Survey teams photograph roads, coasts and forest from the air, in places with no runway and no mains power. They need an unmanned fixed-wing camera aeroplane that two people bring in a van, put together, launch from the rail catapult they already own, and get back the same day in a forest clearing. It flies its route by itself, with a still camera looking straight down.

The camera is theirs. Its body is 127 x 93 x 48 mm, with a lens 62 mm across and 37 mm long and a tripod socket to ISO 1222. Its view must stay free of rain, oil and exhaust.

The maker builds large model aircraft. It has no room for laminating, and so small a series cannot pay for steel moulds.

| Need | Target or limit |
|---|---|
| Yearly volume | 20 |
| Flight time on one filling or charge | 5.5 h |
| Distance in one flight | at least 440 km |
| Payload | the camera, 0.6 kg |
| Take-off mass | at most 22 kg |
| Span | at most 3.2 m |
| Longest piece in the van | at most 2.1 m |
| Catapult | pushes 900 N over 4.3 m, through a 10 mm cross pin |
| Clearing for launch and landing | 100 m across, trees 15 m high, nothing built on the ground |
| Turns and gusts | 4 g at take-off mass |
| Weather | showers; 0 to 40 °C, standing in the sun |
| Ground safety | the drive can be disabled from outside |
| Electrical faults | no one blown fuse or dead battery takes both steering and landing |

# The design

## What catapult and distance ask of the wing

I aim at 13 kg dry. The pieces add up to an estimated 14.2 kg, and 7.3 litres of petrol add 5.4 kg, so I size for 19.6 kg. The catapult then gives √(2 × 900 × 4.3 / 19.6) = 19.9 m/s.

The wing has 0.91 m², with a 341 mm chord out to 895 mm from the middle and 215 mm at the tips. At a lift coefficient of 1.2 it stalls at 17 m/s. A wing of 0.75 m² would stall at 18.7 m/s, too close to launch speed. Cruise is 25 m/s, or 495 km in 5.5 h.

## Main choices

| Question | Taken | Rejected |
|---|---|---|
| Energy | Petrol. At a glide ratio of 10, cruise takes 415 W of thrust power | Batteries: with half lost in motor and propeller, about 4.6 kWh, or 23 kg at 200 Wh/kg |
| Landing | Parachute | Belly landing: a 1:10 glide over 15 m trees uses 150 m |
| Tail | V-tail, panels 27° up | Inverted V: its tips hang 250 mm down, and the root line stands about 65 mm above the ground |

The engine sits in the nose, on four 50 mm standoffs. Batteries and camera follow, then the tank under the wing, the parachute and, a metre from the ignition, the avionics. The tank's middle is at x 694, close to the balance point, so burning fuel moves the balance little. The exhausts point up, and the camera looks down through a sealed window.

## Carrying 4 g through a wing that comes off

Each half wing lifts 380 N at 675 mm from the middle. A carbon tube, 25 x 21 x 800, joins the panels. Where the fuselage sleeve ends, at 120 mm, it is alone: 380 × 555 mm = 211 N m over 770 mm³ is 274 MPa. Inside each panel it slides into a 28 mm spar. A 14 mm spar carries on alone from 895 mm, at about 250 MPa. One M4 screw per side locks the wing.

## Down at 4 m/s, onto two legs and a skid

The 2.9 m canopy (drag coefficient 2.2) lets 14 kg down at √(2 × 137 / (1.225 × 2.2 × 6.6)) = 3.9 m/s, with about 110 J. The aircraft hangs 13° nose up, as it stands, so legs and skid touch together. The legs get 70 J and the skid's foam pad 37 J.

Each leg slides 90 mm against a damped 400 N gas spring. It leans 24° from vertical, so friction matters: its bushes are PTFE-filled. At full stroke the propeller still clears flat ground by about 45 mm.

With the ground dragging at the foot, each leg twists the axle by an estimated 110 N m. The leg blocks are 97 mm tall, which gives 92 mm from their upper edge to the lowest bolt: 1.2 kN, spread on the plywood firewall by a 15 mm washer. The M5 axle bolt takes 110 N m / 16 mm = 6.9 kN in shear, just over the 6.8 kN of a class 8.8 thread, and must be thicker or stronger.

The parachute hatch has no hinge. A tongue holds its rear and a servo arm its front; released, the pilot chute's 25 N spring throws it off.

## What each axis needs and gets

Surface loads are for 35 m/s at full deflection.

| Axis | Needs | Gets, continuous |
|---|---|---|
| Propeller | 2.7 N m: 1.06 kW to climb 3.3 m/s while flying at 22 m/s, half lost, at 7,500 rpm | 3.5 N m |
| Aileron | 0.31 N m: 750 Pa × 0.043 m² × 0.08 m × 0.12 | 0.97 N m, through 1.6:1 |
| Tail flap | 0.17 N m: 750 Pa × 0.021 m² × 0.056 m × 0.19 | 0.56 N m, through 1.4:1 |
| Throttle | to be measured on the carburettor | 0.4 N m, through 1:1 |
| Latch | 0.35 N m: 49 N, its share of spring, seal and suction, × 0.3 × 24 mm | 0.4 N m |

## Pieces for twenty aircraft, without laminating

| Pieces | Material | Process | What it asks of the shape |
|---|---|---|---|
| Fuselage shells, hatches | ABS, 1.3 mm | vacuum forming, routing | 3° draft, routed corners |
| Wing and tail skins | ABS, 1 and 0.8 mm | the same | ribs, stringers and nose dowels behind them |
| Frames, ribs, floors | birch plywood, 3 to 9 mm | laser | flat, located by tabs and slots |
| Tail flaps and stubs, fairings, sills, servo frames and covers, skid | PA12 | powder printing | openings to empty the hollow flaps |
| Ailerons, stringers | spruce | routing, sawing | straight lines |
| Leg tubes, axle, knuckles | aluminium 7075-T6 | sawing, turning | stock diameters |
| Standoffs, blocks, launch hook | aluminium 6061-T6 | turning, sawing, laser | plain shapes |
| Silencers | aluminium 6061-T6 | sawing, turning, welding | round joints |
| Tank | HDPE, 3 mm | rotational moulding | rounded edges |
| Tank and skid pads | polyethylene foam | laser | flat blanks |

Bought: the 50 cm³ boxer engine, propeller, ignition, servos, carbon tubes, gas springs, parachute, batteries, autopilot and receivers.

The catapult pushes in a 4 mm hook, bolted between two plywood keels that lead the 900 N into firewall, floor and hull.

## Power, leads and hoses

Servos, ignition and electronics draw 0.5 + 0.8 + 0.4 = 1.7 A, or 9.4 Ah in 5.5 h. Two packs give 10.6 Ah when new; whether age and 0 °C leave enough is to be measured. Both feed every rail through diodes. Each pack's current runs through its own pull-out plug in the left flank behind the wing, where a spark is far from filler and vent and a hand far from the propeller. Pulled, it cuts that pack for certain, and a break in flight costs only one of the two. A master switch for both would cut all power if its lead broke in flight. Each servo has its own fuse, and the latch has a rail of its own. The latch opens if its signal fails in flight.

Aileron leads and the air-speed hose part in the wing roots, tail leads in the tail bay. Fuel hoses run above the tank to carburettor, overboard vent and a filling valve in the right flank.

The autopilot's tray, 90 g, sits on four gel mounts of 0.8 N/mm: 30 Hz, against the engine's 75 Hz and more.

## Closing it up, and getting back in

Frames, floors, tank and electrics form a cage that is bonded into the hull. Firewall, legs and engine follow. The boom is bolted on while the deck is still off; then deck and boom top close the fuselage. Tail and wing panels slide on, then the propeller goes on. The two battery plugs go in last.

Batteries, camera, power board and avionics are reached through hatches. Wing and tail servos come out on their covers. The tank cannot come out.

## Check against the brief

| Target | Verdict |
|---|---|
| 20 a year | Met: no steel moulds, no laminating |
| 5.5 h, 440 km | To be tested. The tank holds 364 mm × 201 cm² = 7.3 litres, which allows 1.33 litres an hour |
| Camera, 0.6 kg | Met: own bracket and socket screw. Whether rain, oil and exhaust stay off the window, and the camera's own cell lasts 5.5 h, is to be tested |
| Take-off mass 22 kg | 19.6 kg by estimate, 20.3 kg with the 4.3 m canopy; to be weighed |
| Span 3.2 m | Met: 2.86 m |
| Longest piece 2.1 m | Met: 1.82 m, spinner to tail cap |
| Catapult | Fits the pin; 19.5 m/s at 20.3 kg, less friction and slope, against a stall at 17.3 m/s: launch to be tested |
| Clearing | Missed for a landing with a full tank: about 210 J, where legs and pad take 107 J; an empty tank's 110 J leave no margin either. At 3.3 m/s the climb needs the whole 100 m, rail not counted, so a steeper one must be worked out. Climb, and drift under the 4.3 m canopy, to be tested |
| 4 g | Not shown yet: at 20.3 kg the joiner bears 287 MPa, and the tubes' strength must come from their maker; whole wing to be load-tested |
| Weather | Seals and drains fitted, but the parachute hatch's two riser notches let rain in and need flaps; ABS skins in the sun to be tested |
| Drive disabled from outside | Met: ignition switch on the left flank |
| One fuse or battery | Met by the wiring: if the autopilot's fuse blows, the latch opens. One pack alone lasts 3.1 h at most, so the autopilot must land by then |

Weak spots that stay open (the model still has the 2.9 m canopy and its smaller bay):

- A landing with a full tank brings about 210 J, more than legs and pad take, and spilt petrol can catch fire on the hot engine. Before release the canopy must grow to 4.3 m, and its pack from 0.56 to 1.23 kg, which leaves 210 × (2.9 / 4.3)² × (20.3 / 19.6)² = 102 J. That is so near the 107 J of legs and pad that a drop at full weight must confirm it, once the larger bay and its mass, the opening pull and the longer drift are worked out. Drift on ground that grips bends the legs, and they cannot give that way: they need a stay or a shear pin before release. Legs, axle bolts and firewall need a look afterwards.
- The tail cap stands only 22 mm above the ground and may touch if the rear lands first: it needs a taller skid or a bumper.
- The shallow V gives little fin area, so yaw damping needs an early flight test and, if weak, a steeper V.

design.py (build123d, millimetres) builds the pieces and their assembly, and ends with product, the parts list, where each made piece names the folder of its shop programs. Its other words: bodies: what moves as one, the first standing still; joins: how the copies of a body hold; joints: a tree, each at 0 in the pose drawn; after: joints that move first; holds_by: the pair that keeps a setting, or hand, or load; stops: copies that meet at the end of a range; loops: pins that close a linkage; cables: drawn only; order: each copy with the way it comes from, and how far; show: about six seconds of the product at work; comes_out: pulls right out; beside: lies by the product; in_place: wound, tied or threaded where it sits; yearly: how many are made in a year; spec: the ratings, loads, sizes and flows of such a product; turn: leaves its place by turning; aside: pushed off its place meanwhile; drives: what moves each axis; tools: tool points with their payload; balances: it walks, flies, swims or balances. Part 1 of 5:

FILE: design.py
"""Fixed-wing camera drone: shoulder wing, V-tail, petrol twin in the nose, parachute recovery.

Sizes are in the aircraft's frame: x aft, y to the right, z up from the seam between hull and deck.
POSE stands it nose up on its legs and belly skid.
"""

import math
from bisect import bisect
from functools import cache

from build123d import *


# ---- General
PITCH = 13
GLUE = 0.12  # bond line
RIM = 0.08  # half the bond line between two shells
SLOT_PLAY = 0.25  # round a plywood tab
THIN_PLY, LIGHT_PLY, PLY, THICK_PLY = 3, 4, 6, 9
CLEAR = {2.5: 2.7, 3: 3.4, 4: 4.5, 5: 5.5}  # clearance holes
BARREL = {3: 4.5, 4: 5.5, 5: 6.5}  # T-nut barrels
ROUTER_R = 3.5  # inside corners of trimmed shells
LEFT, RIGHT = -1, 1
SIDES = (LEFT, RIGHT)

# ---- Fuselage: x, half the flat top, half width, top, depth below the seam
FUSELAGE = [
    (230, 64, 124, 58, 108),
    (330, 65, 126, 58, 113),
    (450, 65, 127, 58, 115),
    (900, 65, 127, 58, 115),
    (1215, 64, 119, 58, 115),
    (1290, 62, 114, 58, 118),
    (1390, 57, 105, 58, 103),
    (1490, 53, 94, 58, 75),
    (1620, 50, 78, 58, 48),
    (1706, 48, 67, 58, 34),
    (1782, 32, 55, 50, 20),
]
NOSE_X, JOINT_X, CAP_X, END_X = FUSELAGE[0][0], 1215, FUSELAGE[-1][0], 1797
TOP, HALF_WIDTH, BELLY = 58, 127, 115
FULLNESS = 2.6  # of the belly's section; 2 is an ellipse
WALL = 1.3
DRAFT = 3
FOOT = 8  # the forming tools run on so far past the rim
CEILING = TOP - WALL
RAIL = (12, 6)  # lies behind the seam; both shells register on it and are bonded to it: height, width
DRAIN_D, HULL_DRAINS, BOOM_DRAINS = 5, (487, 872, 1198), (1385, 1750)  # at the low end of each bay

# ---- Hatches: front, rear, half width at each, corner radius
HATCHES = {
    "nose": (290, 506, 108, 112, 14),
    "tank": (570, 718, 102, 102, 18),
    "service": (730, 882, 86, 86, 18),
    "parachute": (896, 1164, 112, 106, 20),
    "avionics": (1246, 1468, 76, 60, 18),
}
SEAM = 1
SCREW_IN = 11  # from a hatch's edge to its screws
NARROW, WIDE = 41, 57  # half the spacing of hatch screws
HATCH_SCREWS = {
    "nose": [(HATCHES["nose"][0] + SCREW_IN, NARROW), (HATCHES["nose"][1] - SCREW_IN, NARROW)],
    "tank": [(HATCHES["tank"][0] + SCREW_IN, NARROW), (HATCHES["tank"][1] - SCREW_IN, WIDE)],
    "service": [(HATCHES["service"][0] + SCREW_IN, WIDE), (HATCHES["service"][1] - SCREW_IN, NARROW)],
    "avionics": [(HATCHES["avionics"][0] + SCREW_IN, NARROW), (HATCHES["avionics"][1] - SCREW_IN, NARROW)],
}
SILL_LAP, SILL_LAND, SILL_T = 5.5, 8, 1.5  # from a hatch's edge, under the deck and under the hatch; thickness
TAPE_IN, TAPE = 0.3, (6, 1.5, 1)  # the foam seal on a sill: width, thickness, as squeezed
SILL_DEPTH = WALL + TAPE[2] + SILL_T
BOSS, INSERT = (9, 8), (4, 5)  # a hatch is screwed down onto these
BAY = (1581, 1680, 45, 45, 4)  # the open bay between the tail roots
BAY_SCREWS = (BAY[0] - 12, BAY[1] + 12)
BAY_CLEAT = (20, 60)
COVER = (145, 100, 1.5)
COVER_AT = (1490, -150)
EYE_X, EYE_Y, EYE_RING, EYE_COLLAR, EYE_SHANK = 1198, 57, (8.5, 2.5), (13, 3), 13  # radii of ring and wire; diameter and height
EYE_SPACER = (12, 6.4, 1.6)  # the collar bears on metal, through the deck
ANCHOR, ANCHOR_FOOT = (22, 16), 12  # ties an eye to the joint frames
ANCHOR_TAPS = [(6, 5, 14, 17), (4, 3.3, 10, 13)]  # for the eye and the boom's bolt: thread, core, and their depths
LUG_Y, LUG_BOLTS, LUG_EYE, LUG_T = 84, (28, 42), 60, 3
SWITCH_AT, BEZEL, SWITCH_HOLE = (1182, 17), (42, 30, 2), 24
PULL_AT, PULL_PITCH, PULL_HOLE, PULL_BEZEL = (1120, -50), 30, 20, 64  # the batteries' pull-out plugs, low on the left; length of their bezel
PULL_SOCKET, PULL_FLANGE, PULL_GRIP, PULL_IN = (8, 16, 17), (14, 22, 2), (10, 18, 14), 11
PULL_BEAD = (1, 10, 7)  # holds a plug in its socket: radius, length, depth below the grip
KEEPERS, KEEPER_Z, KEEPER = {LEFT: (286, 510, 930), RIGHT: (930,)}, 17, (45, 30, 0.8)  # hold the bridle in flight
ROOT_SCREW_AT, ROOT_SCREW = (566, 45), (2.9, 2.3, 7)  # thread, pilot, boss
PORT_AT, PORT_CAP = (1714, 20), (20, 14, 1.5)  # a blanking cap behind the tail bay: head, hole, height
CHAFE_AT, CHAFE = (1230, 56.5), (26, 34, 2)
ANTENNA_AT, ANTENNA, ANTENNA_LEAD_Y = (183, 111), (36, 20, 2), 104  # along the wing's chord and span
STRAP_Z, STRAP, STRAP_POCKET, STRAP_PITCH = -26, (70, 24, 3), (62, 16, 1.5), 48
SKID_X, SKID, SKID_PAD, SKID_DROP = 1318, (110, 50), 25, 34  # the pad gives 19 at about 2 kN, and so takes the rear's 37 J of a landing
KEEL = (540, 1180, 24, 2)  # belly rubbing strip: from, to, width, thickness
HOOK_T, HOOK_BOLTS, HOOK_Z, HOOK_EYE = 4, (290, 350), -88, 9  # the catapult's shuttle pushes in the hook, and slides out aft when it stops
HOOK_THROAT, HOOK_PIN, HOOK_SHANK, HOOK_FINGER = (328, -120), 11, 24, (12, 8)  # for a pin of 10
HOOK_SLOT, HOOK_KEEL_END, HOOK_TAB_X = (290, 345, HOOK_T + 1), 378, 330

# ---- Frames and floors, all
TANK_FRAME_X, REAR_FRAME_X, SKID_FRAME_X, BOOM_FRAME_X, TAIL_FRAME_X = 496, 886, 1309, 1492, 1600
TAB = 30
ANCHOR_BOLT, JOINT_BOLT, JOINT_DOWEL, DOWEL = (EYE_Y, 34), (58, -76), (80, 24), (6, 16)
JOINT_BOLTS = [ANCHOR_BOLT, JOINT_BOLT]
DRIVER_WAY, DRIVER_SLOT = 16, (1412, 1484)  # the lower bolts and their driver come in through the belly
SKID_TAB_Y, SKID_TAB = 43, 16
NOSE_FLOOR = (270, -64, 70, 281)  # front, top, half width of its tongue, start of its full width
FLOOR_Z, FLOOR_HALF, FLOOR_TAB_Y = -38, 60, 35
BEARER_Y, BEARER_FOOT, BEARER_TAB = 111, 4, (8, 24)
TRAY = (736, 808, 8)  # front, rear, underside
SHELF_Z, SHELF_HALF = 33.3, 45
LONGERON_Z, LONGERON_W = 27, 18  # beside the two long hatches, against their sills
LONGERON_TOP = LONGERON_Z + PLY / 2

# ---- Wing: y, leading edge, chord
WING_X, WING_Z, INCIDENCE = 555, 26, 1.3
ROOT_Y, KINK_Y, TIP_Y = 137, 895, 1430
CHORD, PANEL_Y = 341, ROOT_Y + 0.3
WING = dict(rows=[(PANEL_Y, 0, CHORD), (KINK_Y, 0, CHORD), (TIP_Y, 115, 215)], camber=0.03, skin=1)  # formed ABS skins on ribs
THICKNESS = 0.12
BLEND_Y, BLEND_FOOT, BLEND_R = HALF_WIDTH - 0.3, 5, 3
SPAR, SPAR_D, JOINER_D, JOINER_L, JOINER_PLAY = (105, 9.7), 28, 25, 800, 0.1
OUTER_SPAR, OUTER_SPAR_D = (196, 7), 14
LOCK, LOCK_D, LOCK_Y, LOCK_BLOCK = (256, 6.5), 10, 161, (24, 36, 16)
LEAD_WAY, LEAD_WAY_D, HOSE_WAY, HOSE_WAY_D = (150, 9), 14, (48, 6), 10  # a plug and a hose union pass
ROOT_PLUG_Y, UNION, FAIRING_SCREW = 134, (9, 4, 24), (131.5, 16)  # lead and hose part in the root fairing; its screw holds the plug
INNER_RIBS, OUTER_RIBS = (290, 440, 590, 740), (1150, 1290)
# Spruce stringers keep the skins from wrinkling in the sun and under load: depth and width, length, and where each lies along the root chord
INNER_STRINGER, INNER_STRINGERS = ((6, 3), 757.5), {1: (42, 84, 126, 168, 210, 240, 280), -1: (42, 84, 126, 168, 210, 240, 280)}
OUTER_STRINGER, OUTER_STRINGERS = ((4, 3), 530), {1: (42, 84, 126, 168), -1: (50,)}
SHORT_STRINGER, SHORT_STRINGERS = ((4, 3), 375), {-1: (112, 188)}  # outboard of the servo's well
# Both skins lap onto a dowel in the leading edge: diameter, where its middle lies behind and above the nose, from, length
INNER_NOSE, OUTER_NOSE, TAIL_NOSE = (10, (5.15, 0.2), 137.5, 735), (6, (3.15, 0.4), 896, 541), (4, (2.2, 0), 131, 427)
AILERON_HINGE, AILERON_GAP, AILERON_RANGE, AILERON_TILT = (255, 8.7), 2, 16, 2.7
AILERON_UNDER, AILERON_EDGE = 13.5, 2
AILERON_ENDS = [(KINK_Y + ROUTER_R, 9.5, 86), (TIP_Y, 6, 75)]  # y, top at the hinge, trailing edge
AILERON_HINGES, AILERON_LINK_Y, AILERON_ROD = (950, 1180, 1372), 1020, 112
AILERON_DROOP = {LEFT: 0, RIGHT: 6}
PITOT_Y, PITOT_Z, PITOT_D, PITOT_BORE, PITOT_OUT, PITOT_IN = 882, -2.4, 4, 3, 62, 32
PITOT_BLOCK_X = 11  # the hose is pushed on behind the block

# ---- Tail: span, leading edge, chord
TAIL_X, TAIL_Z, DIHEDRAL = 1530, 2, 27
TAIL_ROOT, TAIL_TIP = 130, 552
TAIL_PANEL = TAIL_ROOT + 0.3
TAIL = dict(rows=[(TAIL_PANEL, 0, 246), (TAIL_TIP, 95, 118)], camber=0, skin=0.8)  # formed ABS skins on ribs
STUB_START, STUB_GLUE, PRINT_WALL = 36, 0.26, 1.2
TAIL_SPAR_X, TAIL_SPAR_D, TAIL_SPAR = 82, 10, (14, 400)
TAIL_PIN_X, TAIL_PIN_D, TAIL_PIN, TAIL_LOCK = 146, 8, (108, 172), 119
LOCK_TAPER, TAIL_TAPER = (2.5, 6), (2, 5)  # the pins' noses find their holes: on the radius, and length
TAIL_LEAD_X, TAIL_LEAD_D = 112, 13  # a servo plug passes
TAIL_WINDOW = (0, -20, 70, 26, 12)  # in the tail frame
LEAD_PLUG_AT, LEAD_PLUG = (TAIL_FRAME_X, 14, 20), (24, 9, 6)  # upright on the tail frame, under the bay's front edge
FLAP_AT, FLAP_SWEEP, FLAP_GAP, FLAP_BEVEL, FLAP_RANGE = (187, 173), 4.5, 2, 10, 25
TAIL_WEB = FLAP_GAP + 0.1 + LIGHT_PLY
FLAP_HINGES, FLAP_LINK, FLAP_ROD, FLAP_SERVO_Z = (30, 190, 340), 66, 46, 2.5
FLAP_DROOP = {LEFT: 24, RIGHT: 0}
BLISTER_AT, BLISTER = (132, 213, 6), (43, 33, 14)

# ---- Servos and links, all: case length, width, depth below the lugs, output's offset, lug length, holes
SERVO = dict(length=40, width=20, depth=26, offset=10, lugs=54, holes=[(x, y) for x in (-24, 24) for y in (-5, 5)])
SLIM_SERVO = dict(length=35, width=15, depth=19, offset=9, lugs=49, holes=[(-21.5, 0), (21.5, 0)])
LUG, CASE_TOP, ARM_Z, ARM_T, ARM = 2.5, 10, 14, 3, 24
BALL, LINK_L, ROD_IN = 6, 18, 9
SERVO_FACE = -(ARM_Z + ARM_T + BALL / 2)
HORN_T, HORN_TANG, HORN_HOLE, HORN_X = 2, (20, 5), (-12, -25), 17
HINGE_D, HINGE_L, HINGE_BLOCK = 4, 14, (16, 8)

# ---- Wells under wing and tail, in which the servos sit on screwed covers, all
WELL_LEDGE, WELL_SEAM, WELL_LAP = (2.5, 8), 0.5, 5  # the cover's seat along chord and span; the frame's bond to the skin
WELL_FRAME, WELL_BOSS, WELL_SCREW = 3, (7, 9.5), (2.2, 1.8, 2.6)  # screw, pilot, clearance
WELL_FLANGE, WELL_PAD, WELL_WEB, ARM_SLOT = 1.2, 1.5, 4, (38, 20)
WING_WELL = (-147, -80, -48, 12)  # from and to along chord and span, from where the link crosses the hinge
TAIL_WELL = (-76, -TAIL_WEB - GLUE - WELL_LAP - WELL_SEAM - WELL_LEDGE[0], -41, 12)

# ---- Engine and propeller
THRUST_Z, MOUNT_X, MOUNT_T, MOUNT_BOLTS = -30, 180, 6, (33, 36)
DRIVER, DRIVER_D, SHAFT_END, HUB_BOLTS = (46, 57), 42, 8, 14.5  # four M5 on a circle of 29
DISC_SPRINGS = {4: (9, 4.3, 2.6), 5: (11, 5.3, 3)}  # pairs of serrated conical washers: they lock, and keep the clamp in heat and as wood dries
PROP_R, HUB_T, PROP_ANGLE, WASHER_T, WASHER_BORE, SPINNER_L = 254, 18, 31, 4, 10.2, 46
BLADE = [(14, 26, 15, 30), (45, 33, 10, 31), (90, 42, 7, 23), (150, 42, 5, 15), (210, 32, 3.5, 11), (PROP_R, 14, 2, 9)]  # radius, chord, thickness, angle
PORT_X, PORT_Y, PORT_Z, PORT_BOLTS, PORT_D = 124, 60, -2, 15, 14
CAN_X, CAN_Z, CAN_D, CAN_WALL, CAN_CAP = (82, 179), 30, 45, 1, 4
PIPE_D, OUTLET_X, OUTLET_Z, INLET_L, GUIDE_D, GUIDE_BORE = 16, 165, (48, 117), 13, 10, 5
FLANGE, GASKET_T = (44, 24, 3), 1
THROTTLE_AT, THROTTLE_RANGE, THROTTLE_ROD = (135, 27, 14), 75, 140
ROD_WAY, GROMMET, LEAD_HOLES = 18, (12, 7), [(-16, 30), (-22, -90)]  # in the firewall
SPARK_GROMMET, SPARK_HOLE = (25, 6), (103, -24)  # a plug cap passes the hole, and the slit grommet goes in after it
IGNITION_AT, IGNITION, IGNITION_PITCH = (-60, -14), (22, 36, 52), 62

# ---- Legs: two telescopic struts on one axle; lengths along a leg run from the middle of its knuckle
# Under the canopy 14 kg come down at 4 m/s, 110 J, of which the legs get 70; with their friction the two gas springs take 110.
LEG_X, LEG_Z, LEG_KNEE, LEG_BEND, LEG_SWEEP = 260, -60, 134, 74, 31
AXLE_D, AXLE_HALF, KNUCKLE_D, KNUCKLE_PIN = 16, 144, 26, (5, 24)
PIN_SEAT = 4.98  # by an undersize dowel reamer: a press fit for the hardened knuckle pin, ISO 8734 m6
NECK_D, NECK_END, SPIGOT_END, LEG_SCREW_AT = 16, 26, 60, 40
LEG_D, LEG_BORE, LEG_TUBE = 22, 20, (30, 236)
SLIDER_D, SLIDER_BORE, BUSH_L, STROKE = 18, 15.6, 20, 90
GAS_D, GAS_ROD, GAS_BODY, GAS_L, GAS_STUD, GAS_TAP = 15, 6, 125, 225, 8, (9.5, 12.5)  # M5 at both ends; depths of thread and drill
LEG_BLOCK_Y, LEG_BLOCK, LEG_TAP, LEG_HOLE = 84, (40, 10, 97), (11.5, 14.5), 5.2  # the blocks reach up the firewall, as levers against the raked legs' torque
LEG_HEEL, LEG_BOLTS = -21, (-16, 66)  # a block's lower end and its bolts, from the axle
FOOT_R, FOOT_BORE, FOOT_SLEEVE = 12, 17.5, 16

# ---- Tank, payload, parachute and electrics, all
TANK_X, TANK_WALL, TANK_GAP, TANK_R, BUNG_X, BUNG_D = (509, 879), 3, 4.9, 14, 612, 25  # it floats on foam, with room to swell
SADDLES, SADDLE, SADDLE_TOP, BILGE = (560, 694, 828), (15, 7), -18, 8  # width and thickness; what is spilt runs between the two halves
END_PAD, END_PAD_Z, TOP_PAD, TOP_PADS = (140, 24, 10), -38, (40, 12, 6), (560, 850)
FILLER_AT, FILLER, FILLER_NUT = (470, -25), (16, 3, 10, 10), (16, 5)  # flange, its height, thread, its length
BATTERY, BATTERY_X, BATTERY_STRAP = (46, 138, 25), 280, (20, 1.5, 32)
CAMERA_X, CAMERA, LENS_X, LENS, SOCKET_Z, SOCKET_HOLE = 400, (66, 127, 48), 433, (62, 37), 24, 6.6
SOCKET_D, SOCKET_DEPTH, SOCKET_SCREW = 6.35, 5.5, 6.35  # tripod socket 1/4-20 to ISO 1222: the screw stands 4.35 proud of the bracket
BRACKET, BRACKET_SCREW = (24, 40, 36, 2), (19, 12)
WINDOW_D, GLASS, SEAT_D, SEAT_Z, RING_T, RING_SCREWS = 60, (66, 2), 88, -104.5, 1.5, 39
SEAL, SQUEEZED = 1.5, 1.2
GLASS_Z = SEAT_Z - SQUEEZED - GLASS[1]
LINER_X, LINER, LINER_R, LINER_WALL = 1056, (196, 176, 76), 24, 0.9
# The parachute hatch has no hinge: a tongue holds its rear edge under the deck, the latch its front. Unlatched, it is thrown off by the pilot chute's spring and the airflow, and stays on the pilot chute's cap.
LATCH_X, STRIKER_X, STRIKER_SPAN, STRIKER_FOOT = 933, 913, (36, 46), 36  # inside and outside of its legs; underside of its bar
STRIKER, RAMP, LATCH_PLAY = (906, 923), 3, 0.1  # front and rear; behind its screws the bar falls away, so that the arm draws the hatch down
TONGUE, TONGUE_IN, TONGUE_PLAY, REST_Y = (38, 110), 8, 0.15, 61
DOOR_AXIS, DOOR_RANGE, DOOR_THROW = (HATCHES["parachute"][1] + SEAM, TOP), 60, 300
PACK_TOP, PILOT_X, PILOT_D = 45.5, 1030, 120
# The rear riser lies in folds at the bottom of the pack. Drawn out, it is so long that the aircraft hangs nose up, as it stands
SWIVEL, FOLDS, FOLD_X, FOLD_Z, FOLD_L, FOLD_PITCH = (1002, 62, 20), 8, 1126, -26, 110, 20
SHIM = 0.5
BOARD_X, BOARD, BOARD_HOLES, SPACER_L = 772, (64, 140, 1.6), (26, 42), 5  # it lifts out through the service hatch
PLUGS = {"battery 1": (-22, -29), "ignition": (-23, -14), "throttle": (-23, 0), "shutter": (-23, 14), "battery 2": (-22, 29), "left aileron": (-10, -64), "right aileron": (-10, 64),
         "left tail": (8, -64), "right tail": (8, 64), "switch": (25, -27), "autopilot": (25, 0), "latch": (25, 27), "plug 1": (25, -55), "plug 2": (8, -50)}  # on the power board
AVIONICS_X, AVIONICS_TRAY, MOUNT_HOLES, DAMPER, STUD = 1310, (110, 90), (47, 37), 12, 8
AUTOPILOT, RECEIVER, RECEIVER_X, GPS, GPS_X, PAD = (82, 50, 20), (28, 48, 14), 1396, (32, 32, 10), 1452, (28, 2)


# ---------------------------------------------------------------- Places

def sin(angle):
    return math.sin(math.radians(angle))


def cos(angle):
    return math.cos(math.radians(angle))


def tan(angle):
    return math.tan(math.radians(angle))


def facing(at, way, x=None):
    """A place whose z points along way."""
    return Plane(origin=at, z_dir=way, x_dir=x).location


def on(side, place):
    """The place on that side of the aircraft."""
    if side == RIGHT:
        return place
    plane, flip = Plane(place), lambda v: Vector(v.X, -v.Y, v.Z)
    return facing(flip(plane.origin), flip(plane.z_dir), flip(plane.x_dir))


def both(*places):
    """The places on the left, then on the right."""
    return [on(side, place) for side in SIDES for place in places]


def pairs(points):
    return [(x, side * y) for x, y in points for side in SIDES]


def across(points):
    return [(side * y, z) for y, z in points for side in SIDES]


BASE = (Align.CENTER, Align.CENTER, Align.MIN)
HANGING = (Align.CENTER, Align.CENTER, Align.MAX)
AFT, FORE, OUT, IN, UP, DOWN = (1, 0, 0), (-1, 0, 0), (0, 1, 0), (0, -1, 0), (0, 0, 1), (0, 0, -1)
WING_FRAME = Location((WING_X, 0, WING_Z), (0, INCIDENCE, 0))
AILERON_FRAME = WING_FRAME * Pos(AILERON_HINGE[0], 0, AILERON_HINGE[1])
TAIL_FRAME = Location((TAIL_X, 0, TAIL_Z), (DIHEDRAL, 0, 0))
FLAP_HINGE = Location((*FLAP_AT, 0), (0, 0, FLAP_SWEEP))
FLAP_FRAME = TAIL_FRAME * FLAP_HINGE


# ---------------------------------------------------------------- The fuselage's form

def station(x):
    """Flat, half width, top and depth at x, on smooth curves through the rows that never overshoot them."""
    rates = [[(v - u) / (b[0] - a[0]) for u, v in zip(a[1:], b[1:])] for a, b in zip(FUSELAGE, FUSELAGE[1:])]
    slopes = [rates[0], *([2 * p * q / (p + q) if p * q > 0 else 0 for p, q in zip(a, b)] for a, b in zip(rates, rates[1:])), rates[-1]]
    k = min(max(bisect([row[0] for row in FUSELAGE], x) - 1, 0), len(rates) - 1)
    h = FUSELAGE[k + 1][0] - FUSELAGE[k][0]
    t = (x - FUSELAGE[k][0]) / h
    return [(1 + 2 * t) * (1 - t) ** 2 * a + t * (1 - t) ** 2 * h * p + t * t * (3 - 2 * t) * b + t * t * (t - 1) * h * q
            for a, b, p, q in zip(FUSELAGE[k][1:], FUSELAGE[k + 1][1:], slopes[k], slopes[k + 1])]


def arch(x, sizes, way, inset=0.0, rim=0.0):
    """The upper (way 1) or lower (-1) outline at x, from the left seam to the right one."""
    flat, half, top, depth = sizes
    half, top, depth = half - inset, top - inset, depth - inset
    if way < 0:
        radius = lambda a: (abs(cos(a)) ** FULLNESS + abs(sin(a)) ** FULLNESS) ** (-1 / FULLNESS)
        shares = [(radius(a) * cos(a), radius(a) * sin(a)) for a in range(0, 181, 10)]
        points = [(x, -u * (half - v * depth * tan(DRAFT)), -rim - v * (depth - rim)) for u, v in shares]
        return [Edge.make_spline(points, parameters=list(range(len(points))))]
    shoulder = [(flat + (half - flat) * cos(a), rim + (top - rim) * sin(a)) for a in range(0, 91, 10)]
    left, right = [(x, -y, z) for y, z in shoulder], [(x, y, z) for y, z in shoulder[::-1]]
    return [Edge.make_spline(left, parameters=list(range(10))), Edge.make_line(left[-1], right[0]), Edge.make_spline(right, parameters=list(range(10)))]


def closed(edges, *corners):
    """The edges, closed by straight lines through the corners."""
    points = [edges[-1] @ 1, *corners, edges[0] @ 0]
    return Wire([*edges, *(Edge.make_line(a, b) for a, b in zip(points, points[1:]))])


def steps(start, end, step=16):
    count = max(round((end - start) / step), 2)
    return [start + (end - start) * k / count for k in range(count + 1)]


@cache
def outside(start, end, way):
    """The upper or lower half of the fuselage, solid."""
    return Solid.make_loft([closed(arch(x, station(x), way, rim=RIM)) for x in steps(start, end)])


@cache
def room(start, end, way, foot=FOOT):
    """What lies inside that half, running on past its rim and ends."""
    def section(x):
        half = station(x)[1] - WALL + foot * tan(DRAFT)
        return closed(arch(x, station(x), way, WALL), (x, half, -way * foot), (x, -half, -way * foot))
    return Solid.make_loft([section(x) for x in steps(start - FOOT, end + FOOT)])


def ring(x, sizes, inset):
    """The whole outline at x."""
    return Wire([*arch(x, sizes, 1, inset), *arch(x, sizes, -1, inset)])


@cache
def body(start, end, inset):
    """A length of the whole fuselage, solid, shrunk by inset."""
    return Solid.make_loft([ring(x, station(x), inset) for x in steps(start, end)])


def frame_face(start, end, inset=0.0):
    """What fits the shells between start and end, drawn at x = 0."""
    return Face(ring(0, [min(a, b) for a, b in zip(station(start), station(end))], WALL + GLUE + inset))


def flank(x, z, inset=0.0):
    """The fuselage's half width at that height."""
    flat, half, top, depth = station(x)
    if z < 0:
        return (half - inset + z * tan(DRAFT)) * (1 - (-z / (depth - inset)) ** FULLNESS) ** (1 / FULLNESS)
    return flat + (half - inset - flat) * math.sqrt(1 - (z / (top - inset)) ** 2)


def skin_place(x, z):
    """A place on the right flank, z pointing out of it and x aft."""
    at = lambda u, w: Vector(u, flank(u, w), w)
    along, up = at(x + 1, z) - at(x - 1, z), at(x, z + 1) - at(x, z - 1)
    return facing(at(x, z), up.cross(along), along)


def opening(sizes, grow=0.0):
    """The plan of a hatch, or with grow of its opening."""
    front, rear, a, b, radius = sizes
    with BuildSketch() as plan:
        Polygon((front - grow, -a - grow), (rear + grow, -b - grow), (rear + grow, b + grow), (front - grow, a + grow), align=None)
        fillet(plan.vertices(), radius + grow)
    return plan.sketch


# ---------------------------------------------------------------- The form of wing and tail

def rib_at(surface, y):
    """Leading edge and chord at y."""
    rows = surface["rows"]
    k = min(max(bisect([row[0] for row in rows], y) - 1, 0), len(rows) - 2)
    t = (y - rows[k][0]) / (rows[k + 1][0] - rows[k][0])
    return [a + (b - a) * t for a, b in zip(rows[k][1:], rows[k + 1][1:])]


def naca(u, camber, way):
    """Height of a NACA four-digit section with its camber at 40 %, as a share of the chord."""
    half = 5 * THICKNESS * (0.2969 * math.sqrt(u) - 0.126 * u - 0.3516 * u ** 2 + 0.2843 * u ** 3 - 0.1036 * u ** 4)
    return camber * (1 - ((u - 0.4) / (0.4 if u < 0.4 else 0.6)) ** 2) + way * half


def height(surface, x, y, way):
    """The inside of the upper (way 1) or lower (-1) skin."""
    lead, chord = rib_at(surface, y)
    return chord * naca((x - lead) / chord, surface["camber"], way)


def foil(surface, y, way, grow=0.0, end=None):
    """Points along the inside of a skin, moved out by grow, from the nose to end."""
    lead, chord = rib_at(surface, y)
    last, points = (end - lead) / chord if end else 1, [Vector(lead - grow, y, 0)]
    for k in range(1, 25):
        u = last * (1 - cos(k * 5)) / 1.5
        slope = (naca(u + 1e-5, surface["camber"], way) - naca(u - 1e-5, surface["camber"], way)) / 2e-5
        normal = Vector(-slope, 0, 1).normalized() * way if k < 24 else Vector(0, 0, way)
        points.append(Vector(lead + u * chord, y, chord * naca(u, surface["camber"], way)) + normal * grow)
    return points


def curve(points):
    return Edge.make_spline(points, parameters=list(range(len(points))))


def foil_wire(surface, y, grow, end=None):
    """A whole section, cut square at end."""
    return closed([curve(foil(surface, y, -1, grow, end)[:0:-1] + foil(surface, y, 1, grow, end))])


def foil_body(surface, start, end, grow, cut=None):
    return Solid.make_loft([foil_wire(surface, y, grow, cut and rib_at(surface, y)[0] + cut * rib_at(surface, y)[1]) for y in (start, end)], ruled=True)


def skin(surface, way):
    """A whole upper or lower skin, before it is trimmed."""
    def band(y):
        inner, outer = foil(surface, y, way), foil(surface, y, way, surface["skin"])
        return closed([curve(inner), Edge.make_line(inner[-1], outer[-1]), curve(outer[::-1])])
    return Solid.make_loft([band(row[0]) for row in surface["rows"]], ruled=True)


def skin_room(surface, way, grow=0.0):
    """What lies under that skin, running on past its edges and ends."""
    def section(y):
        points = foil(surface, y, way, grow)
        nose, tail = points[0], points[-1]
        return closed([curve(points)], tail + (30, 0, -way * FOOT / 2), (tail.X + 31, y, -way * FOOT), (nose.X - FOOT * tan(DRAFT), y, -way * FOOT))
    spans = [row[0] for row in surface["rows"]]
    return Solid.make_loft([section(y) for y in (spans[0] - FOOT, *spans[1:-1], spans[-1] + FOOT)], ruled=True)


def rib_face(surface, y, thickness, end=None):
    """What fits the skins from y outward, drawn at y = 0."""
    lead, chord = rib_at(surface, y + thickness)
    return Pos(0, -y - thickness, 0) * Face(foil_wire(surface, y + thickness, RIM - GLUE - 0.05, end or lead + 0.95 * chord))


def hump(inset):
    """The wing's upper surface, drawn through the whole fuselage."""
    points = [(WING_FRAME * Pos(p.X, -HALF_WIDTH, p.Z)).position for p in foil(WING, ROOT_Y + 1, 1, WING["skin"] + RIM - inset)]
    nose, tail = points[0], points[-1] - Vector(inset, 0, -inset * 0.2)
    profile = closed([curve([*points[:-1], tail])], (tail.X + 1, -HALF_WIDTH, BLEND_FOOT), (nose.X - 1, -HALF_WIDTH, BLEND_FOOT))
    return Solid.extrude(Face(profile), (0, 2 * HALF_WIDTH, 0))


@cache
def blend(inset):
    """That surface where it runs into the deck."""
    half = BLEND_Y - inset
    with BuildPart() as shoulder:
        add(hump(inset))
        with BuildSketch(Plane.YZ.offset(WING_X - 10)):
            Polygon((-half, 0), (half, 0), (half - TOP * tan(DRAFT), TOP), (-half + TOP * tan(DRAFT), TOP), align=None)
        extrude(amount=CHORD + 20, mode=Mode.INTERSECT)
        fillet([edge for edge in shoulder.edges() if edge.center().Z > BLEND_FOOT + 1], BLEND_R - inset)
    return shoulder.part


def stringer_place(x, way, y):
    """On the inside of a wing skin, on the line that leaves the root chord at x; z points outward along it, x into the wing."""
    def at(span, share=x / CHORD):
        lead, chord = rib_at(WING, span)
        return Vector(lead + share * chord, span, chord * naca(share, WING["camber"], way))
    along = at(y + 1) - at(y)
    return facing(at(y), along, along.cross(at(y, (x + 1) / CHORD) - at(y, (x - 1) / CHORD)) * way)


def nose_place(surface, dowel, y):
    """On the axis of a leading edge's dowel; z points outward along it."""
    at = lambda span: Vector(rib_at(surface, span)[0] + dowel[1][0], span, dowel[1][1])
    return facing(at(y), at(y + 1) - at(y), UP)


def blister(inset):
    """The egg that makes room for a tail servo."""
    a, b, c = (size - inset for size in BLISTER)
    egg = Solid.make_sphere(1, Plane(origin=(0, 0, 0), z_dir=AFT, x_dir=DOWN)).transform_geometry(Matrix([[a, 0, 0, 0], [0, b, 0, 0], [0, 0, c, 0], [0, 0, 0, 1]]))
    return Location(BLISTER_AT, (0, 4, 0)) * egg


def in_wing(point):
    """Where a point of the wing's section lies in the fuselage: x, z."""
    at = (WING_FRAME * Pos(point[0], 0, point[1])).position
    return at.X, at.Z


def drill(place, d, depth):
    """A bore that reaches depth to each side of the place."""
    return place * Solid.make_cylinder(d / 2, 2 * depth, Plane.XY.offset(-depth))


def lead_in(place, d, size=1):
    """The chamfer at the mouth of a bore; the place's z points out of it."""
    return place * Solid.make_cone(d / 2, d / 2 + size, size, Plane.XY.offset(-size))


# ---------------------------------------------------------------- Linkages

def swung(x, z, angle):
    return x * cos(angle) + z * sin(angle), z * cos(angle) - x * sin(angle)


class Linkage:
    """Servo, arm, rod and horn in one plane. The frame lies on the hinge, y along it; way is 1 if the servo is aft of it."""

    def __init__(self, side, frame, horn, servo_z, rod, turn, way=-1):
        self.side, self.frame, self.rod, self.turn, self.way = side, frame, rod, turn, way
        self.servo_at = Vector(horn[0] + way * math.sqrt(rod ** 2 - (servo_z + way * ARM - horn[1]) ** 2), 0, servo_z)
        x, z = swung(*horn, turn)
        self.horn = Vector(x, 0, z)
        line = self.horn - self.servo_at
        reach = (line.length ** 2 + ARM ** 2 - rod ** 2) / (2 * line.length)
        self.tip = self.servo_at + line.normalized() * reach + line.normalized().cross(Vector(IN)) * math.sqrt(ARM ** 2 - reach ** 2)
        self.line = (self.horn - self.tip).normalized()

    def place(self, at, way=OUT, x=AFT):
        return on(self.side, self.frame * facing(at, way, x))

    def servo(self):
        return self.place(self.servo_at + (0, SERVO_FACE, 0), x=(-self.way, 0, 0))

    def arm(self):
        return self.place(self.servo_at + (0, SERVO_FACE, 0), x=self.tip - self.servo_at)

    def ends(self, y=0.0):
        return [self.place(self.tip + (0, y, 0), x=self.line), self.place(self.horn + (0, y, 0), x=-self.line)]

    def pushrod(self):
        return self.place(self.tip + self.line * (LINK_L - ROD_IN), -self.line, None)

    def nut(self):
        return self.place(self.horn - (0, BALL / 2 + HORN_T, 0), IN)


def horn_hole(seat):
    at = (seat * Pos(HORN_HOLE[0], 0, HORN_HOLE[1])).position
    return at.X, at.Z


HORN_Y = -(BALL + HORN_T) / 2
AILERON_SEAT = Rot(0, -AILERON_TILT, 0) * Pos(HORN_X, 0, -AILERON_UNDER)
FLAP_SEAT = Location((HORN_X, 0, -6.4), (0, -7, 0))
AILERON_LINKS = [Linkage(side, AILERON_FRAME * Pos(0, AILERON_LINK_Y, 0), horn_hole(AILERON_SEAT), 0, AILERON_ROD, AILERON_DROOP[side]) for side in SIDES]
FLAP_LINKS = [Linkage(side, FLAP_FRAME * Pos(0, FLAP_LINK, 0), horn_hole(FLAP_SEAT), FLAP_SERVO_Z, FLAP_ROD, FLAP_DROOP[side]) for side in SIDES]
THROTTLE = Linkage(RIGHT, Pos(THROTTLE_AT), (0, ARM), 0, THROTTLE_ROD, -THROTTLE_RANGE / 2, way=1)
SURFACES = [*AILERON_LINKS, *FLAP_LINKS]
LINKS = [*SURFACES, THROTTLE]
LATCH = facing((LATCH_X, 0, SHELF_Z - 2), UP, OUT)
SERVO_RIB_Y = AILERON_LINK_Y + WING_WELL[3] + WELL_LEDGE[1] + WELL_SEAM + WELL_LAP + GLUE


def servo_holes(servo, kind, z):
    return [servo * Pos(x - kind["offset"], y, z) for x, y in kind["holes"]]


def servo_seat(place, kind):
    """The window and the screw holes that a servo needs in its plate."""
    window = place * Pos(-kind["offset"] - kind["length"] / 2 - 0.25, -kind["width"] / 2 - 0.25, -10) * Solid.make_box(kind["length"] + 0.5, kind["width"] + 0.5, 20)
    return [window, *(drill(hole, CLEAR[2.5], 10) for hole in servo_holes(place, kind, 0))]


class Well:
    """The opening in a lower skin that takes a servo, in the frame of its wing or tail. The place lies where the link crosses the hinge."""

    def __init__(self, surface, place, link, kind, sizes):
        self.surface, self.place, self.link, self.kind, self.sizes = surface, place, link, kind, sizes
        front, rear, inner, outer = sizes
        self.level = Pos(0, 0, -place.position.Z) * place
        self.screws = [self.under(x, y) for x in (front + 5, rear - 5) for y in (inner - WELL_LEDGE[1] / 2, outer + WELL_LEDGE[1] / 2)]

    def on_skin(self, x, y, rise):
        at = (self.level * Pos(x, y, 0)).position
        return Vector(at.X, at.Y, height(self.surface, at.X, at.Y, -1) + rise)

    def under(self, x, y):
        """A place on the cover's outside, z pointing out of it."""
        along, across = (self.on_skin(x + u, y + v, 0) - self.on_skin(x - u, y - v, 0) for u, v in ((1, 0), (0, 1)))
        return facing(self.on_skin(x, y, -WELL_FLANGE), across.cross(along), along)

    def plan(self, grow=0.0, ledge=WELL_LEDGE):
        front, rear, inner, outer = self.sizes
        with BuildSketch(Plane(self.level)) as outline:
            with Locations(((front + rear) / 2, (inner + outer) / 2)):
                RectangleRounded(rear - front + 2 * (ledge[0] + grow), outer - inner + 2 * (ledge[1] + grow), ROUTER_R + grow)
        return outline.sketch

    def layer(self, low, high):
        """A sheet that follows the skin, between two heights above its inside."""
        front, rear, inner, outer = self.sizes

        def band(y):
            below, above = ([self.on_skin(x, y, rise) for x in steps(front - 12, rear + 12, 10)] for rise in (low, high))
            return closed([curve(below), Edge.make_line(below[-1], above[-1]), curve(above[::-1])])
        return Solid.make_loft([band(y) for y in steps(inner - 16, outer + 16, 30)])

    def slab(self, plan, low, high):
        with BuildPart() as piece:
            extrude(plan, 40, both=True)
            add(self.layer(low, high), mode=Mode.INTERSECT)
        return piece.part


WING_BAY = Well(WING, Pos(AILERON_HINGE[0], AILERON_LINK_Y, AILERON_HINGE[1]), AILERON_LINKS[0], SERVO, WING_WELL)
TAIL_BAY = Well(TAIL, FLAP_HINGE * Pos(0, FLAP_LINK, 0), FLAP_LINKS[0], SLIM_SERVO, TAIL_WELL)


def well_frame(well):
    """Bonded inside the skin; the cover is screwed to it."""
    floor, (boss, high) = GLUE - RIM, WELL_BOSS
    with BuildPart() as frame:
        add(well.slab(well.plan(WELL_SEAM + WELL_LAP), floor, floor + WELL_FRAME))
        extrude(well.plan(ledge=(0, 0)), 40, both=True, mode=Mode.SUBTRACT)
        add([drill(screw * Pos(0, 0, -WELL_FLANGE - high / 2 - 0.5), boss, high / 2 - 0.5) for screw in well.screws])
        add([drill(screw, WELL_SCREW[1], high + 3) for screw in well.screws], mode=Mode.SUBTRACT)
    return frame.part


def well_cover(well):
    """Carries the servo between two posts, and comes out with it."""
    (front, rear, _, _), at, kind = well.sizes, well.link.servo_at, well.kind
    seat, top = well.place * facing(at + (0, SERVO_FACE, 0), OUT, AFT), max(y for _, y in kind["holes"]) + 4
    with BuildPart() as cover:
        with Locations(well.place * Pos((front + rear) / 2, SERVO_FACE - WELL_WEB / 2, at.Z + top)):
            Box(rear - front - 3, WELL_WEB, 30, align=(Align.CENTER, Align.CENTER, Align.MAX))
        add([*servo_seat(seat, kind), well.layer(-30, WELL_PAD / 2)], mode=Mode.SUBTRACT)
        add([well.slab(well.plan(), -WELL_FLANGE, 0), well.slab(well.plan(-WELL_SEAM, (0, 0)), -WELL_FLANGE / 2, WELL_PAD)])
        with BuildSketch(Plane(well.level)):
            with Locations((at.X, 0)):
                RectangleRounded(*ARM_SLOT, ROUTER_R)
        extrude(amount=-20, mode=Mode.SUBTRACT)
        add([drill(screw, WELL_SCREW[2], 3) for screw in well.screws], mode=Mode.SUBTRACT)
    return cover.part


# ---------------------------------------------------------------- Fuselage shells

FRONT, BOOM = (NOSE_X, JOINT_X - RIM), (JOINT_X + RIM, CAP_X)
STRAP_PLACE = skin_place(JOINT_X, STRAP_Z)
STRAP_HOLES = [STRAP_PLACE * Pos(way * STRAP_PITCH / 2, 0, 0) for way in (-1, 1)]
STRAP_NUTS = [hole * Pos(0, 0, (hole.inverse() * skin_place(hole.position.X, STRAP_Z)).position.Z - WALL - 0.15) for hole in STRAP_HOLES]
SWITCH_PLACE = on(LEFT, skin_place(*SWITCH_AT))
PULL_PLACE, FILLER_PLACE, ROOT_SCREW_PLACE = on(LEFT, skin_place(*PULL_AT)), skin_place(*FILLER_AT), skin_place(*ROOT_SCREW_AT)
PULL_PLACES = [PULL_PLACE * Pos(way * PULL_PITCH / 2, 0, 0) for way in (-1, 1)]
PORT_PLACE = facing((*PORT_AT, station(PORT_AT[0])[2]), (station(PORT_AT[0] - 1)[2] - station(PORT_AT[0] + 1)[2], 0, 2))
CHAFE_PLACE = on(LEFT, skin_place(*CHAFE_AT))
VENT_AT, VENT_WAY = (385, -100), 70  # the tank's vent, off the camera window's line
VENT_PLACE = skin_place(*VENT_AT)


def crown_place(x, y):
    """A place on the wing's upper surface where it runs into the deck."""
    at = lambda u: Vector(u, y, height(WING, u, PANEL_Y, 1) + WING["skin"] + RIM)
    along = at(x + 1) - at(x - 1)
    return WING_FRAME * facing(at(x), along.cross(Vector(OUT)), along)


def drains(stations):
    return [(facing((x, 0, -station(x)[3]), DOWN), DRAIN_D) for x in stations]


def slot_plan(start, end, width, y=0):
    return Pos((start + end) / 2, y) * SlotOverall(end - start, width)


# Holes of each shell: place and diameter
HULL_HOLES = [*((p, AXLE_D + 2) for p in both(facing((LEG_X, flank(LEG_X, LEG_Z), LEG_Z), OUT))), *((p, CLEAR[3]) for p in both(STRAP_HOLES[0])),
              (VENT_PLACE, GROMMET[0]), (FILLER_PLACE, FILLER[2] + 0.5), *((p, PULL_HOLE) for p in PULL_PLACES), *drains(HULL_DRAINS)]
ROOT_HOLES = [(SPAR, JOINER_D), (LOCK, LOCK_D), (LEAD_WAY, LEAD_WAY_D), (HOSE_WAY, HOSE_WAY_D)]
DECK_HOLES = [*((p, d + 0.5) for at, d in ROOT_HOLES for p in both(WING_FRAME * facing((at[0], BLEND_Y - 2, at[1]), OUT))), (SWITCH_PLACE, SWITCH_HOLE),
              *((p, 3) for p in both(crown_place(ANTENNA_AT[0], ANTENNA_LEAD_Y))),
              *((Pos(x, y, TOP), EYE_SPACER[0] + 0.5) for x, y in pairs([(EYE_X, EYE_Y)])), *((p, CLEAR[3]) for p in both(ROOT_SCREW_PLACE))]
KEEL_HOLES = [*((p, CLEAR[3]) for p in both(STRAP_HOLES[1])), *drains(BOOM_DRAINS)]
SPINE_HOLES = [*((p, d) for x, d in ((TAIL_SPAR_X, TAIL_SPAR_D + 1), (TAIL_LEAD_X, TAIL_LEAD_D)) for p in both(TAIL_FRAME * facing((x, 77, 0), OUT))),
               *((Pos(x, 0, TOP), CLEAR[3]) for x in BAY_SCREWS), (PORT_PLACE, PORT_CAP[1])]
HATCH_HOLES = {name: [(Pos(x, y, TOP), CLEAR[3]) for x, y in pairs(points)] for name, points in HATCH_SCREWS.items()}
HATCH_HOLES["parachute"] = [(Pos(x, y, TOP), CLEAR[3]) for x, y in pairs([(STRIKER_X, NARROW)])]
DECK_OPENINGS = [opening(HATCHES[name], SEAM) for name in ("nose", "tank", "service", "parachute")]
SPINE_OPENINGS = [opening(HATCHES["avionics"], SEAM), opening(BAY)]
HULL_OPENINGS = [Pos(LENS_X, 0) * Circle(WINDOW_D / 2), slot_plan(*HOOK_SLOT)]  # for the camera and the launch hook
KEEL_OPENINGS = [slot_plan(*DRIVER_SLOT, DRIVER_WAY, side * JOINT_BOLT[0]) for side in SIDES]


def bores(holes):
    return [drill(place, d, 9) for place, d in holes]


@cache
def deck_room(foot=FOOT):
    return room(*FRONT, 1, foot) + blend(WALL)


@cache
def deck_shell():
    return outside(*FRONT, 1) + blend(0) - deck_room()


@cache
def spine_shell():
    return outside(*BOOM, 1) - room(*BOOM, 1)


def make_hull():
    with BuildPart() as hull:
        add(outside(*FRONT, -1))
        add(room(*FRONT, -1), mode=Mode.SUBTRACT)
        for plan in HULL_OPENINGS:
            extrude(plan, -2 * BELLY, mode=Mode.SUBTRACT)
        add(bores(HULL_HOLES), mode=Mode.SUBTRACT)
    return hull.part


def make_deck():
    with BuildPart() as deck:
        add(deck_shell())
        for plan in DECK_OPENINGS:
            extrude(plan, 2 * TOP, mode=Mode.SUBTRACT)
        add(bores(DECK_HOLES), mode=Mode.SUBTRACT)
    return deck.part


def make_boom_belly():
    with BuildPart() as belly:
        add(outside(*BOOM, -1))
        add(room(*BOOM, -1), mode=Mode.SUBTRACT)
        for plan in KEEL_OPENINGS:
            extrude(plan, -2 * BELLY, mode=Mode.SUBTRACT)
        add(bores(KEEL_HOLES), mode=Mode.SUBTRACT)
    return belly.part


def make_boom_top():
    with BuildPart() as top:
        add(spine_shell())
        for plan in SPINE_OPENINGS:
            extrude(plan, 2 * TOP, mode=Mode.SUBTRACT)
        add(bores(SPINE_HOLES), mode=Mode.SUBTRACT)
    return top.part


def hatch(name, shell):
    with BuildPart() as lid:
        add(shell)
        extrude(opening(HATCHES[name]), 2 * TOP, mode=Mode.INTERSECT)
        add(bores(HATCH_HOLES[name]), mode=Mode.SUBTRACT)
    return lid.part


def make_nose_hatch():
    return hatch("nose", deck_shell())


def make_tank_hatch():
    return hatch("tank", deck_shell())


def make_service_hatch():
    return hatch("service", deck_shell())


def make_avionics_hatch():
    return hatch("avionics", spine_shell())


# The bridle's two risers enter by open notches in the hatch's front and right edges, and lie free once it has gone
RISER_SLOTS, RISER_SLOT = [(HATCHES["parachute"][0], 78, 0), (1110, 107, 90)], (30, 10)
RISER_NOTCHES = [Pos(x, y) * SlotOverall(*RISER_SLOT, rotation=turn) for x, y, turn in RISER_SLOTS]


def make_parachute_hatch():
    with BuildPart() as lid:
        add(hatch("parachute", deck_shell()))
        for plan in RISER_NOTCHES:
            extrude(plan, 2 * TOP, mode=Mode.SUBTRACT)
    return lid.part


def make_hatch_tongue():
    return cleat(-TONGUE[0], 0, TONGUE[1] / 2, [], THIN_PLY)


TONGUE_END = DOOR_AXIS[0] + TONGUE_IN
TONGUE_WAY = Pos(TONGUE_END + 1.5 - TONGUE[0] / 2, 0) * Rectangle(TONGUE[0], TONGUE[1] + 1)
RESTS = pairs([(HATCHES["parachute"][0] + SCREW_IN, REST_Y), (HATCHES["parachute"][1] - SCREW_IN, REST_Y)])


@cache
def under(names, depth):
    """What lies deeper than that below the outside, round those hatches."""
    inside = body(HATCHES[names[0]][0] - 24, HATCHES[names[-1]][1] + 24, depth)
    return inside + hump(depth) if "tank" in names or "service" in names else inside


def sill(names, *ears):
    """A frame that is bonded under the deck round those hatches. It is stepped down for the seal, and has the bosses for their screws."""
    sizes, points = [HATCHES[name] for name in names], [point for name in names for point in pairs(HATCH_SCREWS.get(name, []))]
    with BuildPart() as frame:
        with BuildSketch(Plane.XY.offset(LONGERON_TOP + GLUE)):
            add([*(opening(size, SILL_LAP) for size in sizes), *ears])
            add([opening(size, -SILL_LAND) for size in sizes], mode=Mode.SUBTRACT)
        extrude(amount=TOP)
        add(under(names, WALL + GLUE), mode=Mode.INTERSECT)
        add(under(names, SILL_DEPTH), mode=Mode.SUBTRACT)
        for size in sizes:
            add(Solid.extrude(opening(size, SEAM).face(), (0, 0, 2 * TOP)) - under(names, WALL + TAPE[2]), mode=Mode.SUBTRACT)
        with Locations(*((x, y, CEILING) for x, y in points or RESTS)):
            Cylinder(BOSS[0] / 2, BOSS[1] if points else SILL_DEPTH - WALL, align=HANGING)
            if points:
                Hole(INSERT[0] / 2)
    return frame.part


def make_nose_sill():
    return sill(("nose",))


def make_middle_sill():  # under the tank and service hatches, and the strip of deck between them
    _, pilot, boss = ROOT_SCREW
    screws, names = both(ROOT_SCREW_PLACE), ("tank", "service")
    bridge = Pos((HATCHES["tank"][1] + HATCHES["service"][0]) / 2, 0) * Rectangle(4 * SILL_LAP, 2 * HATCHES["service"][2])
    ears = [Pos(screw.position.X + 2, screw.position.Y * 0.96) * Circle(boss) for screw in screws]
    with BuildPart() as frame:
        add(sill(names, bridge, *ears))
        add([drill(screw * Pos(0, 0, -WALL - 2 * GLUE - BOSS[1] / 2), boss, BOSS[1] / 2) for screw in screws])
        add([drill(screw, pilot, 2 * BOSS[1]) for screw in screws], mode=Mode.SUBTRACT)
    return frame.part


def make_parachute_sill():
    ear = Pos(TONGUE_END, 0) * RectangleRounded(22, TONGUE[1] + 18, 4)
    with BuildPart() as frame:
        add(sill(("parachute",), ear))
        extrude(TONGUE_WAY, 2 * TOP, mode=Mode.SUBTRACT)
    return frame.part


def make_avionics_sill():
    return sill(("avionics",))


def make_seal(name):
    """Foam tape, as it is stuck on a sill."""
    width, thick, squeezed = TAPE
    names = ("tank", "service") if name in ("tank", "service") else (name,)
    with BuildPart() as tape:
        with BuildSketch():
            add(opening(HATCHES[name], -TAPE_IN))
            add(opening(HATCHES[name], -TAPE_IN - width), mode=Mode.SUBTRACT)
            if name == "parachute":
                add(TONGUE_WAY, mode=Mode.SUBTRACT)
        extrude(amount=2 * TOP)
        add(under(names, WALL + squeezed - thick), mode=Mode.INTERSECT)
        add(under(names, WALL + squeezed), mode=Mode.SUBTRACT)
    return tape.part


def make_bay_cover():
    with BuildPart() as cover:
        with BuildSketch():
            RectangleRounded(*COVER[:2], 10)
            with GridLocations(BAY_SCREWS[1] - BAY_SCREWS[0], 0, 2, 1):
                Circle(CLEAR[3] / 2, mode=Mode.SUBTRACT)
        extrude(amount=COVER[2])
    return cover.part

def make_tail_cap():
    def dome(inset, start):
        depth, sizes = END_X - CAP_X - inset, station(CAP_X)
        rings = [(start + (CAP_X + depth - start) * sin(a), inset + 13 * (1 - cos(a))) for a in range(0, 76, 15)]
        return Solid.make_loft([ring(x, sizes, shrink) for x, shrink in rings])
    with BuildPart() as cap:
        add(dome(0, CAP_X + GLUE))
        extrude(Pos(CAP_X - 8, 0, 0) * frame_face(CAP_X, CAP_X), 12, dir=AFT)  # spigot
        extrude(Pos(CAP_X - 8, 0, 0) * frame_face(CAP_X, CAP_X, PRINT_WALL), 12, dir=AFT, mode=Mode.SUBTRACT)
        add(dome(WALL + GLUE + PRINT_WALL + 0.3, CAP_X + 3), mode=Mode.SUBTRACT)
    return cap.part


ROOT_PLUG = facing((LEAD_WAY[0] - LEAD_PLUG[2] / 2, ROOT_PLUG_Y, LEAD_WAY[1]), AFT, OUT)
FAIRING_SEAT = Pos(LEAD_WAY[0], FAIRING_SCREW[0], LEAD_WAY[1] + LEAD_PLUG[1] / 2 + FAIRING_SCREW[1])


def make_root_fairing():
    """Closes the step between the deck and the wing panel. It seats on its bosses; filled epoxy takes up the rest."""
    side = lambda gap: Plane(WING_FRAME.inverse() * facing((WING_X, BLEND_Y + gap, 0), (0, cos(DRAFT), sin(DRAFT))))
    with BuildPart() as fairing:
        extrude(Pos(0, -1, 0) * Face(foil_wire(WING, ROOT_Y + 1, WING["skin"])), 20, dir=IN)
        extrude(Pos(0, -1, 0) * Face(foil_wire(WING, ROOT_Y + 1, -1, 0.9 * CHORD)), 9, dir=IN, mode=Mode.SUBTRACT)
        split(bisect_by=side(0.6), keep=Keep.TOP)
        for (x, z), d in ROOT_HOLES:
            add(drill(facing((x, ROOT_Y - 8, z), OUT), d + 5, 8))
        add(drill(FAIRING_SEAT * Pos(0, 0, -FAIRING_SCREW[1] / 2), ROOT_SCREW[2], FAIRING_SCREW[1] / 2))
        add([drill(facing((x, ROOT_Y, z), OUT), d + 0.3, 30) for (x, z), d in (*ROOT_HOLES[:2], (HOSE_WAY, UNION[0]))], mode=Mode.SUBTRACT)
        with Locations(ROOT_PLUG * Pos(0, 0, LEAD_PLUG[2] / 2)):
            Box(*(size + 0.3 for size in LEAD_PLUG), mode=Mode.SUBTRACT)
        add([drill(FAIRING_SEAT, ROOT_SCREW[1], FAIRING_SCREW[1]), drill(FAIRING_SEAT * Pos(0, 0, 2), ROOT_SCREW[2] - 1, 2)], mode=Mode.SUBTRACT)
        split(bisect_by=side(GLUE), keep=Keep.TOP)
    return fairing.part


def mirrored(piece):
    with BuildPart() as other:
        add(piece.mirror(Plane.XZ))
    return other.part


def make_left_root_fairing():
    return mirrored(make_root_fairing())


def bezel(place, length, cutout, *spots):
    """A flat seat on the flank, with a cut-out at each spot."""
    with BuildPart() as seat:
        with BuildSketch(Plane.XY.offset(BEZEL[2])):
            RectangleRounded(length, BEZEL[1], 2)
            with Locations(*spots):
                Rectangle(*cutout, mode=Mode.SUBTRACT)
        extrude(amount=-8)
        add(place.inverse() * body(place.position.X - 40, place.position.X + 40, -GLUE), mode=Mode.SUBTRACT)
    return seat.part


def make_switch_bezel():
    return bezel(SWITCH_PLACE, BEZEL[0], (19.2, 12.9), (0, 0))  # cut-out of a 21 x 15 rocker switch


def make_plug_bezel():
    return bezel(PULL_PLACE, PULL_BEZEL, (PULL_SOCKET[0] + 0.2, PULL_SOCKET[1] + 0.2), (-PULL_PITCH / 2, 0), (PULL_PITCH / 2, 0))


def make_chafe_pad():
    """Keeps the bridle off the boom's shoulder."""
    with BuildPart() as pad:
        with BuildSketch(Plane.XY.offset(-8)):
            RectangleRounded(*CHAFE[:2], 3)
        extrude(amount=12)
        add(CHAFE_PLACE.inverse() * body(CHAFE_AT[0] - 40, CHAFE_AT[0] + 40, -CHAFE[2]), mode=Mode.INTERSECT)
        add(CHAFE_PLACE.inverse() * body(CHAFE_AT[0] - 40, CHAFE_AT[0] + 40, -0.2), mode=Mode.SUBTRACT)
    return pad.part


def make_joint_strap():
    with BuildPart() as strap:
        with BuildSketch():
            RectangleRounded(*STRAP[:2], 3)
        extrude(amount=STRAP[2])
        with BuildSketch(Plane.XY.offset(STRAP[2])):
            RectangleRounded(*STRAP_POCKET[:2], ROUTER_R)
        extrude(amount=-STRAP_POCKET[2], mode=Mode.SUBTRACT)
        with GridLocations(STRAP_PITCH, 0, 2, 1):
            Hole(CLEAR[3] / 2)
    return strap.part


SOLE = Location((SKID_X, 0, -station(SKID_X)[3] - SKID_DROP), (0, -PITCH, 0))
POSE = Pos(SKID_X, 0, 0) * SOLE.inverse()


def make_skid():
    """Seats the pad under the belly."""
    with BuildPart() as skid:
        with BuildSketch(Plane.XY.offset(SKID_PAD)):
            Ellipse(SKID[0] / 2, SKID[1] / 2)
        extrude(amount=SKID_PAD)
        add(SOLE.inverse() * body(SKID_X - 80, SKID_X + 80, -GLUE), mode=Mode.SUBTRACT)
    return skid.part


def make_skid_pad():
    with BuildPart() as pad:
        with BuildSketch():
            Ellipse(SKID[0] / 2, SKID[1] / 2)
        extrude(amount=SKID_PAD)
    return pad.part


def make_keel_strip():
    with BuildPart() as strip:
        with BuildSketch():
            SlotOverall(KEEL[1] - KEEL[0], KEEL[2])
            with Locations((HULL_DRAINS[1] - (KEEL[0] + KEEL[1]) / 2, 0)):
                Circle(DRAIN_D / 2 + 1, mode=Mode.SUBTRACT)
        extrude(amount=KEEL[3])
    return strip.part


def make_launch_hook():
    (x, z), radius, (finger, deep) = HOOK_THROAT, HOOK_PIN / 2, HOOK_FINGER
    front, low = x - radius - HOOK_SHANK, z - radius - deep
    with BuildPart() as hook:
        with BuildSketch(Plane.XZ):
            with Locations((sum(HOOK_BOLTS) / 2, HOOK_Z)):
                SlotCenterToCenter(HOOK_BOLTS[1] - HOOK_BOLTS[0], 2 * HOOK_EYE)
            Polygon((front - 4, HOOK_Z), (front, z), (x - 2 * radius, low), (x + finger - 4, low), (x + finger, z - radius - 2), (x + finger, HOOK_Z), align=None)
            with Locations((x + finger, z)):
                SlotCenterToCenter(2 * finger, HOOK_PIN, mode=Mode.SUBTRACT)
            with Locations(*((bolt, HOOK_Z) for bolt in HOOK_BOLTS)):
                Circle(CLEAR[5] / 2, mode=Mode.SUBTRACT)
        extrude(amount=HOOK_T / 2, both=True)
    return hook.part


# ---------------------------------------------------------------- Frames, floors and cleats, all

def slots(points, width, high):
    """Slots for tabs, in a frame."""
    with BuildSketch(Plane.YZ) as holes:
        with Locations(*points):
            Rectangle(width + SLOT_PLAY, high + SLOT_PLAY)
    return holes.sketch


def window(y, z, width, high, radius):
    with BuildSketch(Plane.YZ) as hole:
        with Locations((y, z)):
            RectangleRounded(width, high, radius)
    return hole.sketch


def rounds(points, d, plane=Plane.YZ):
    with BuildSketch(plane) as holes:
        with Locations(*points):
            Circle(d / 2)
    return holes.sketch


def plate(face, thickness, way, *cutouts):
    """A sheet of that outline, less its cut-outs."""
    with BuildPart() as sheet:
        extrude(face, thickness, dir=way)
        for cutout in cutouts:
            extrude(cutout, thickness, dir=way, mode=Mode.SUBTRACT)
    return sheet.part


ENGINE_BOLTS = across([(MOUNT_BOLTS[0], THRUST_Z + way * MOUNT_BOLTS[1]) for way in (1, -1)])
THROTTLE_PLATE_Y = THROTTLE_AT[1] + SERVO_FACE - PLY
IGNITION_SCREWS = [(IGNITION_AT[0], IGNITION_AT[1] + 10 + way * IGNITION_PITCH / 2) for way in (-1, 1)]
BEARER_SLOTS = slots(across([(BEARER_Y, sum(BEARER_TAB) / 2)]), PLY, BEARER_TAB[1] - BEARER_TAB[0])
FLOOR_SLOTS = slots(across([(FLOOR_TAB_Y, FLOOR_Z - LIGHT_PLY / 2)]), TAB, LIGHT_PLY)
BOSS_NOTCH = window(0, TOP, 2 * NARROW + BOSS[0] + 4, 2 * (WALL + BOSS[1] + 1), 1)


def rail_edge(x):
    return min(flank(x, way * RAIL[0] / 2, WALL + GLUE) for way in (-1, 1))


def rail_notches(*stations):
    """Where the seam rails lie in a frame."""
    return slots(across([(min(rail_edge(x) for x in stations), 0)]), 2 * RAIL[1], RAIL[0])


def sill_relief(start, end):
    """What is cut off a frame's top, to pass under the sills."""
    with BuildSketch(Plane.YZ) as relief:
        with Locations((0, LONGERON_TOP)):
            Rectangle(3 * HALF_WIDTH, TOP, align=(Align.CENTER, Align.MIN))
        add(Plane.YZ.to_local_coords(frame_face(start, end, SILL_DEPTH - WALL)), mode=Mode.SUBTRACT)
    return relief.sketch
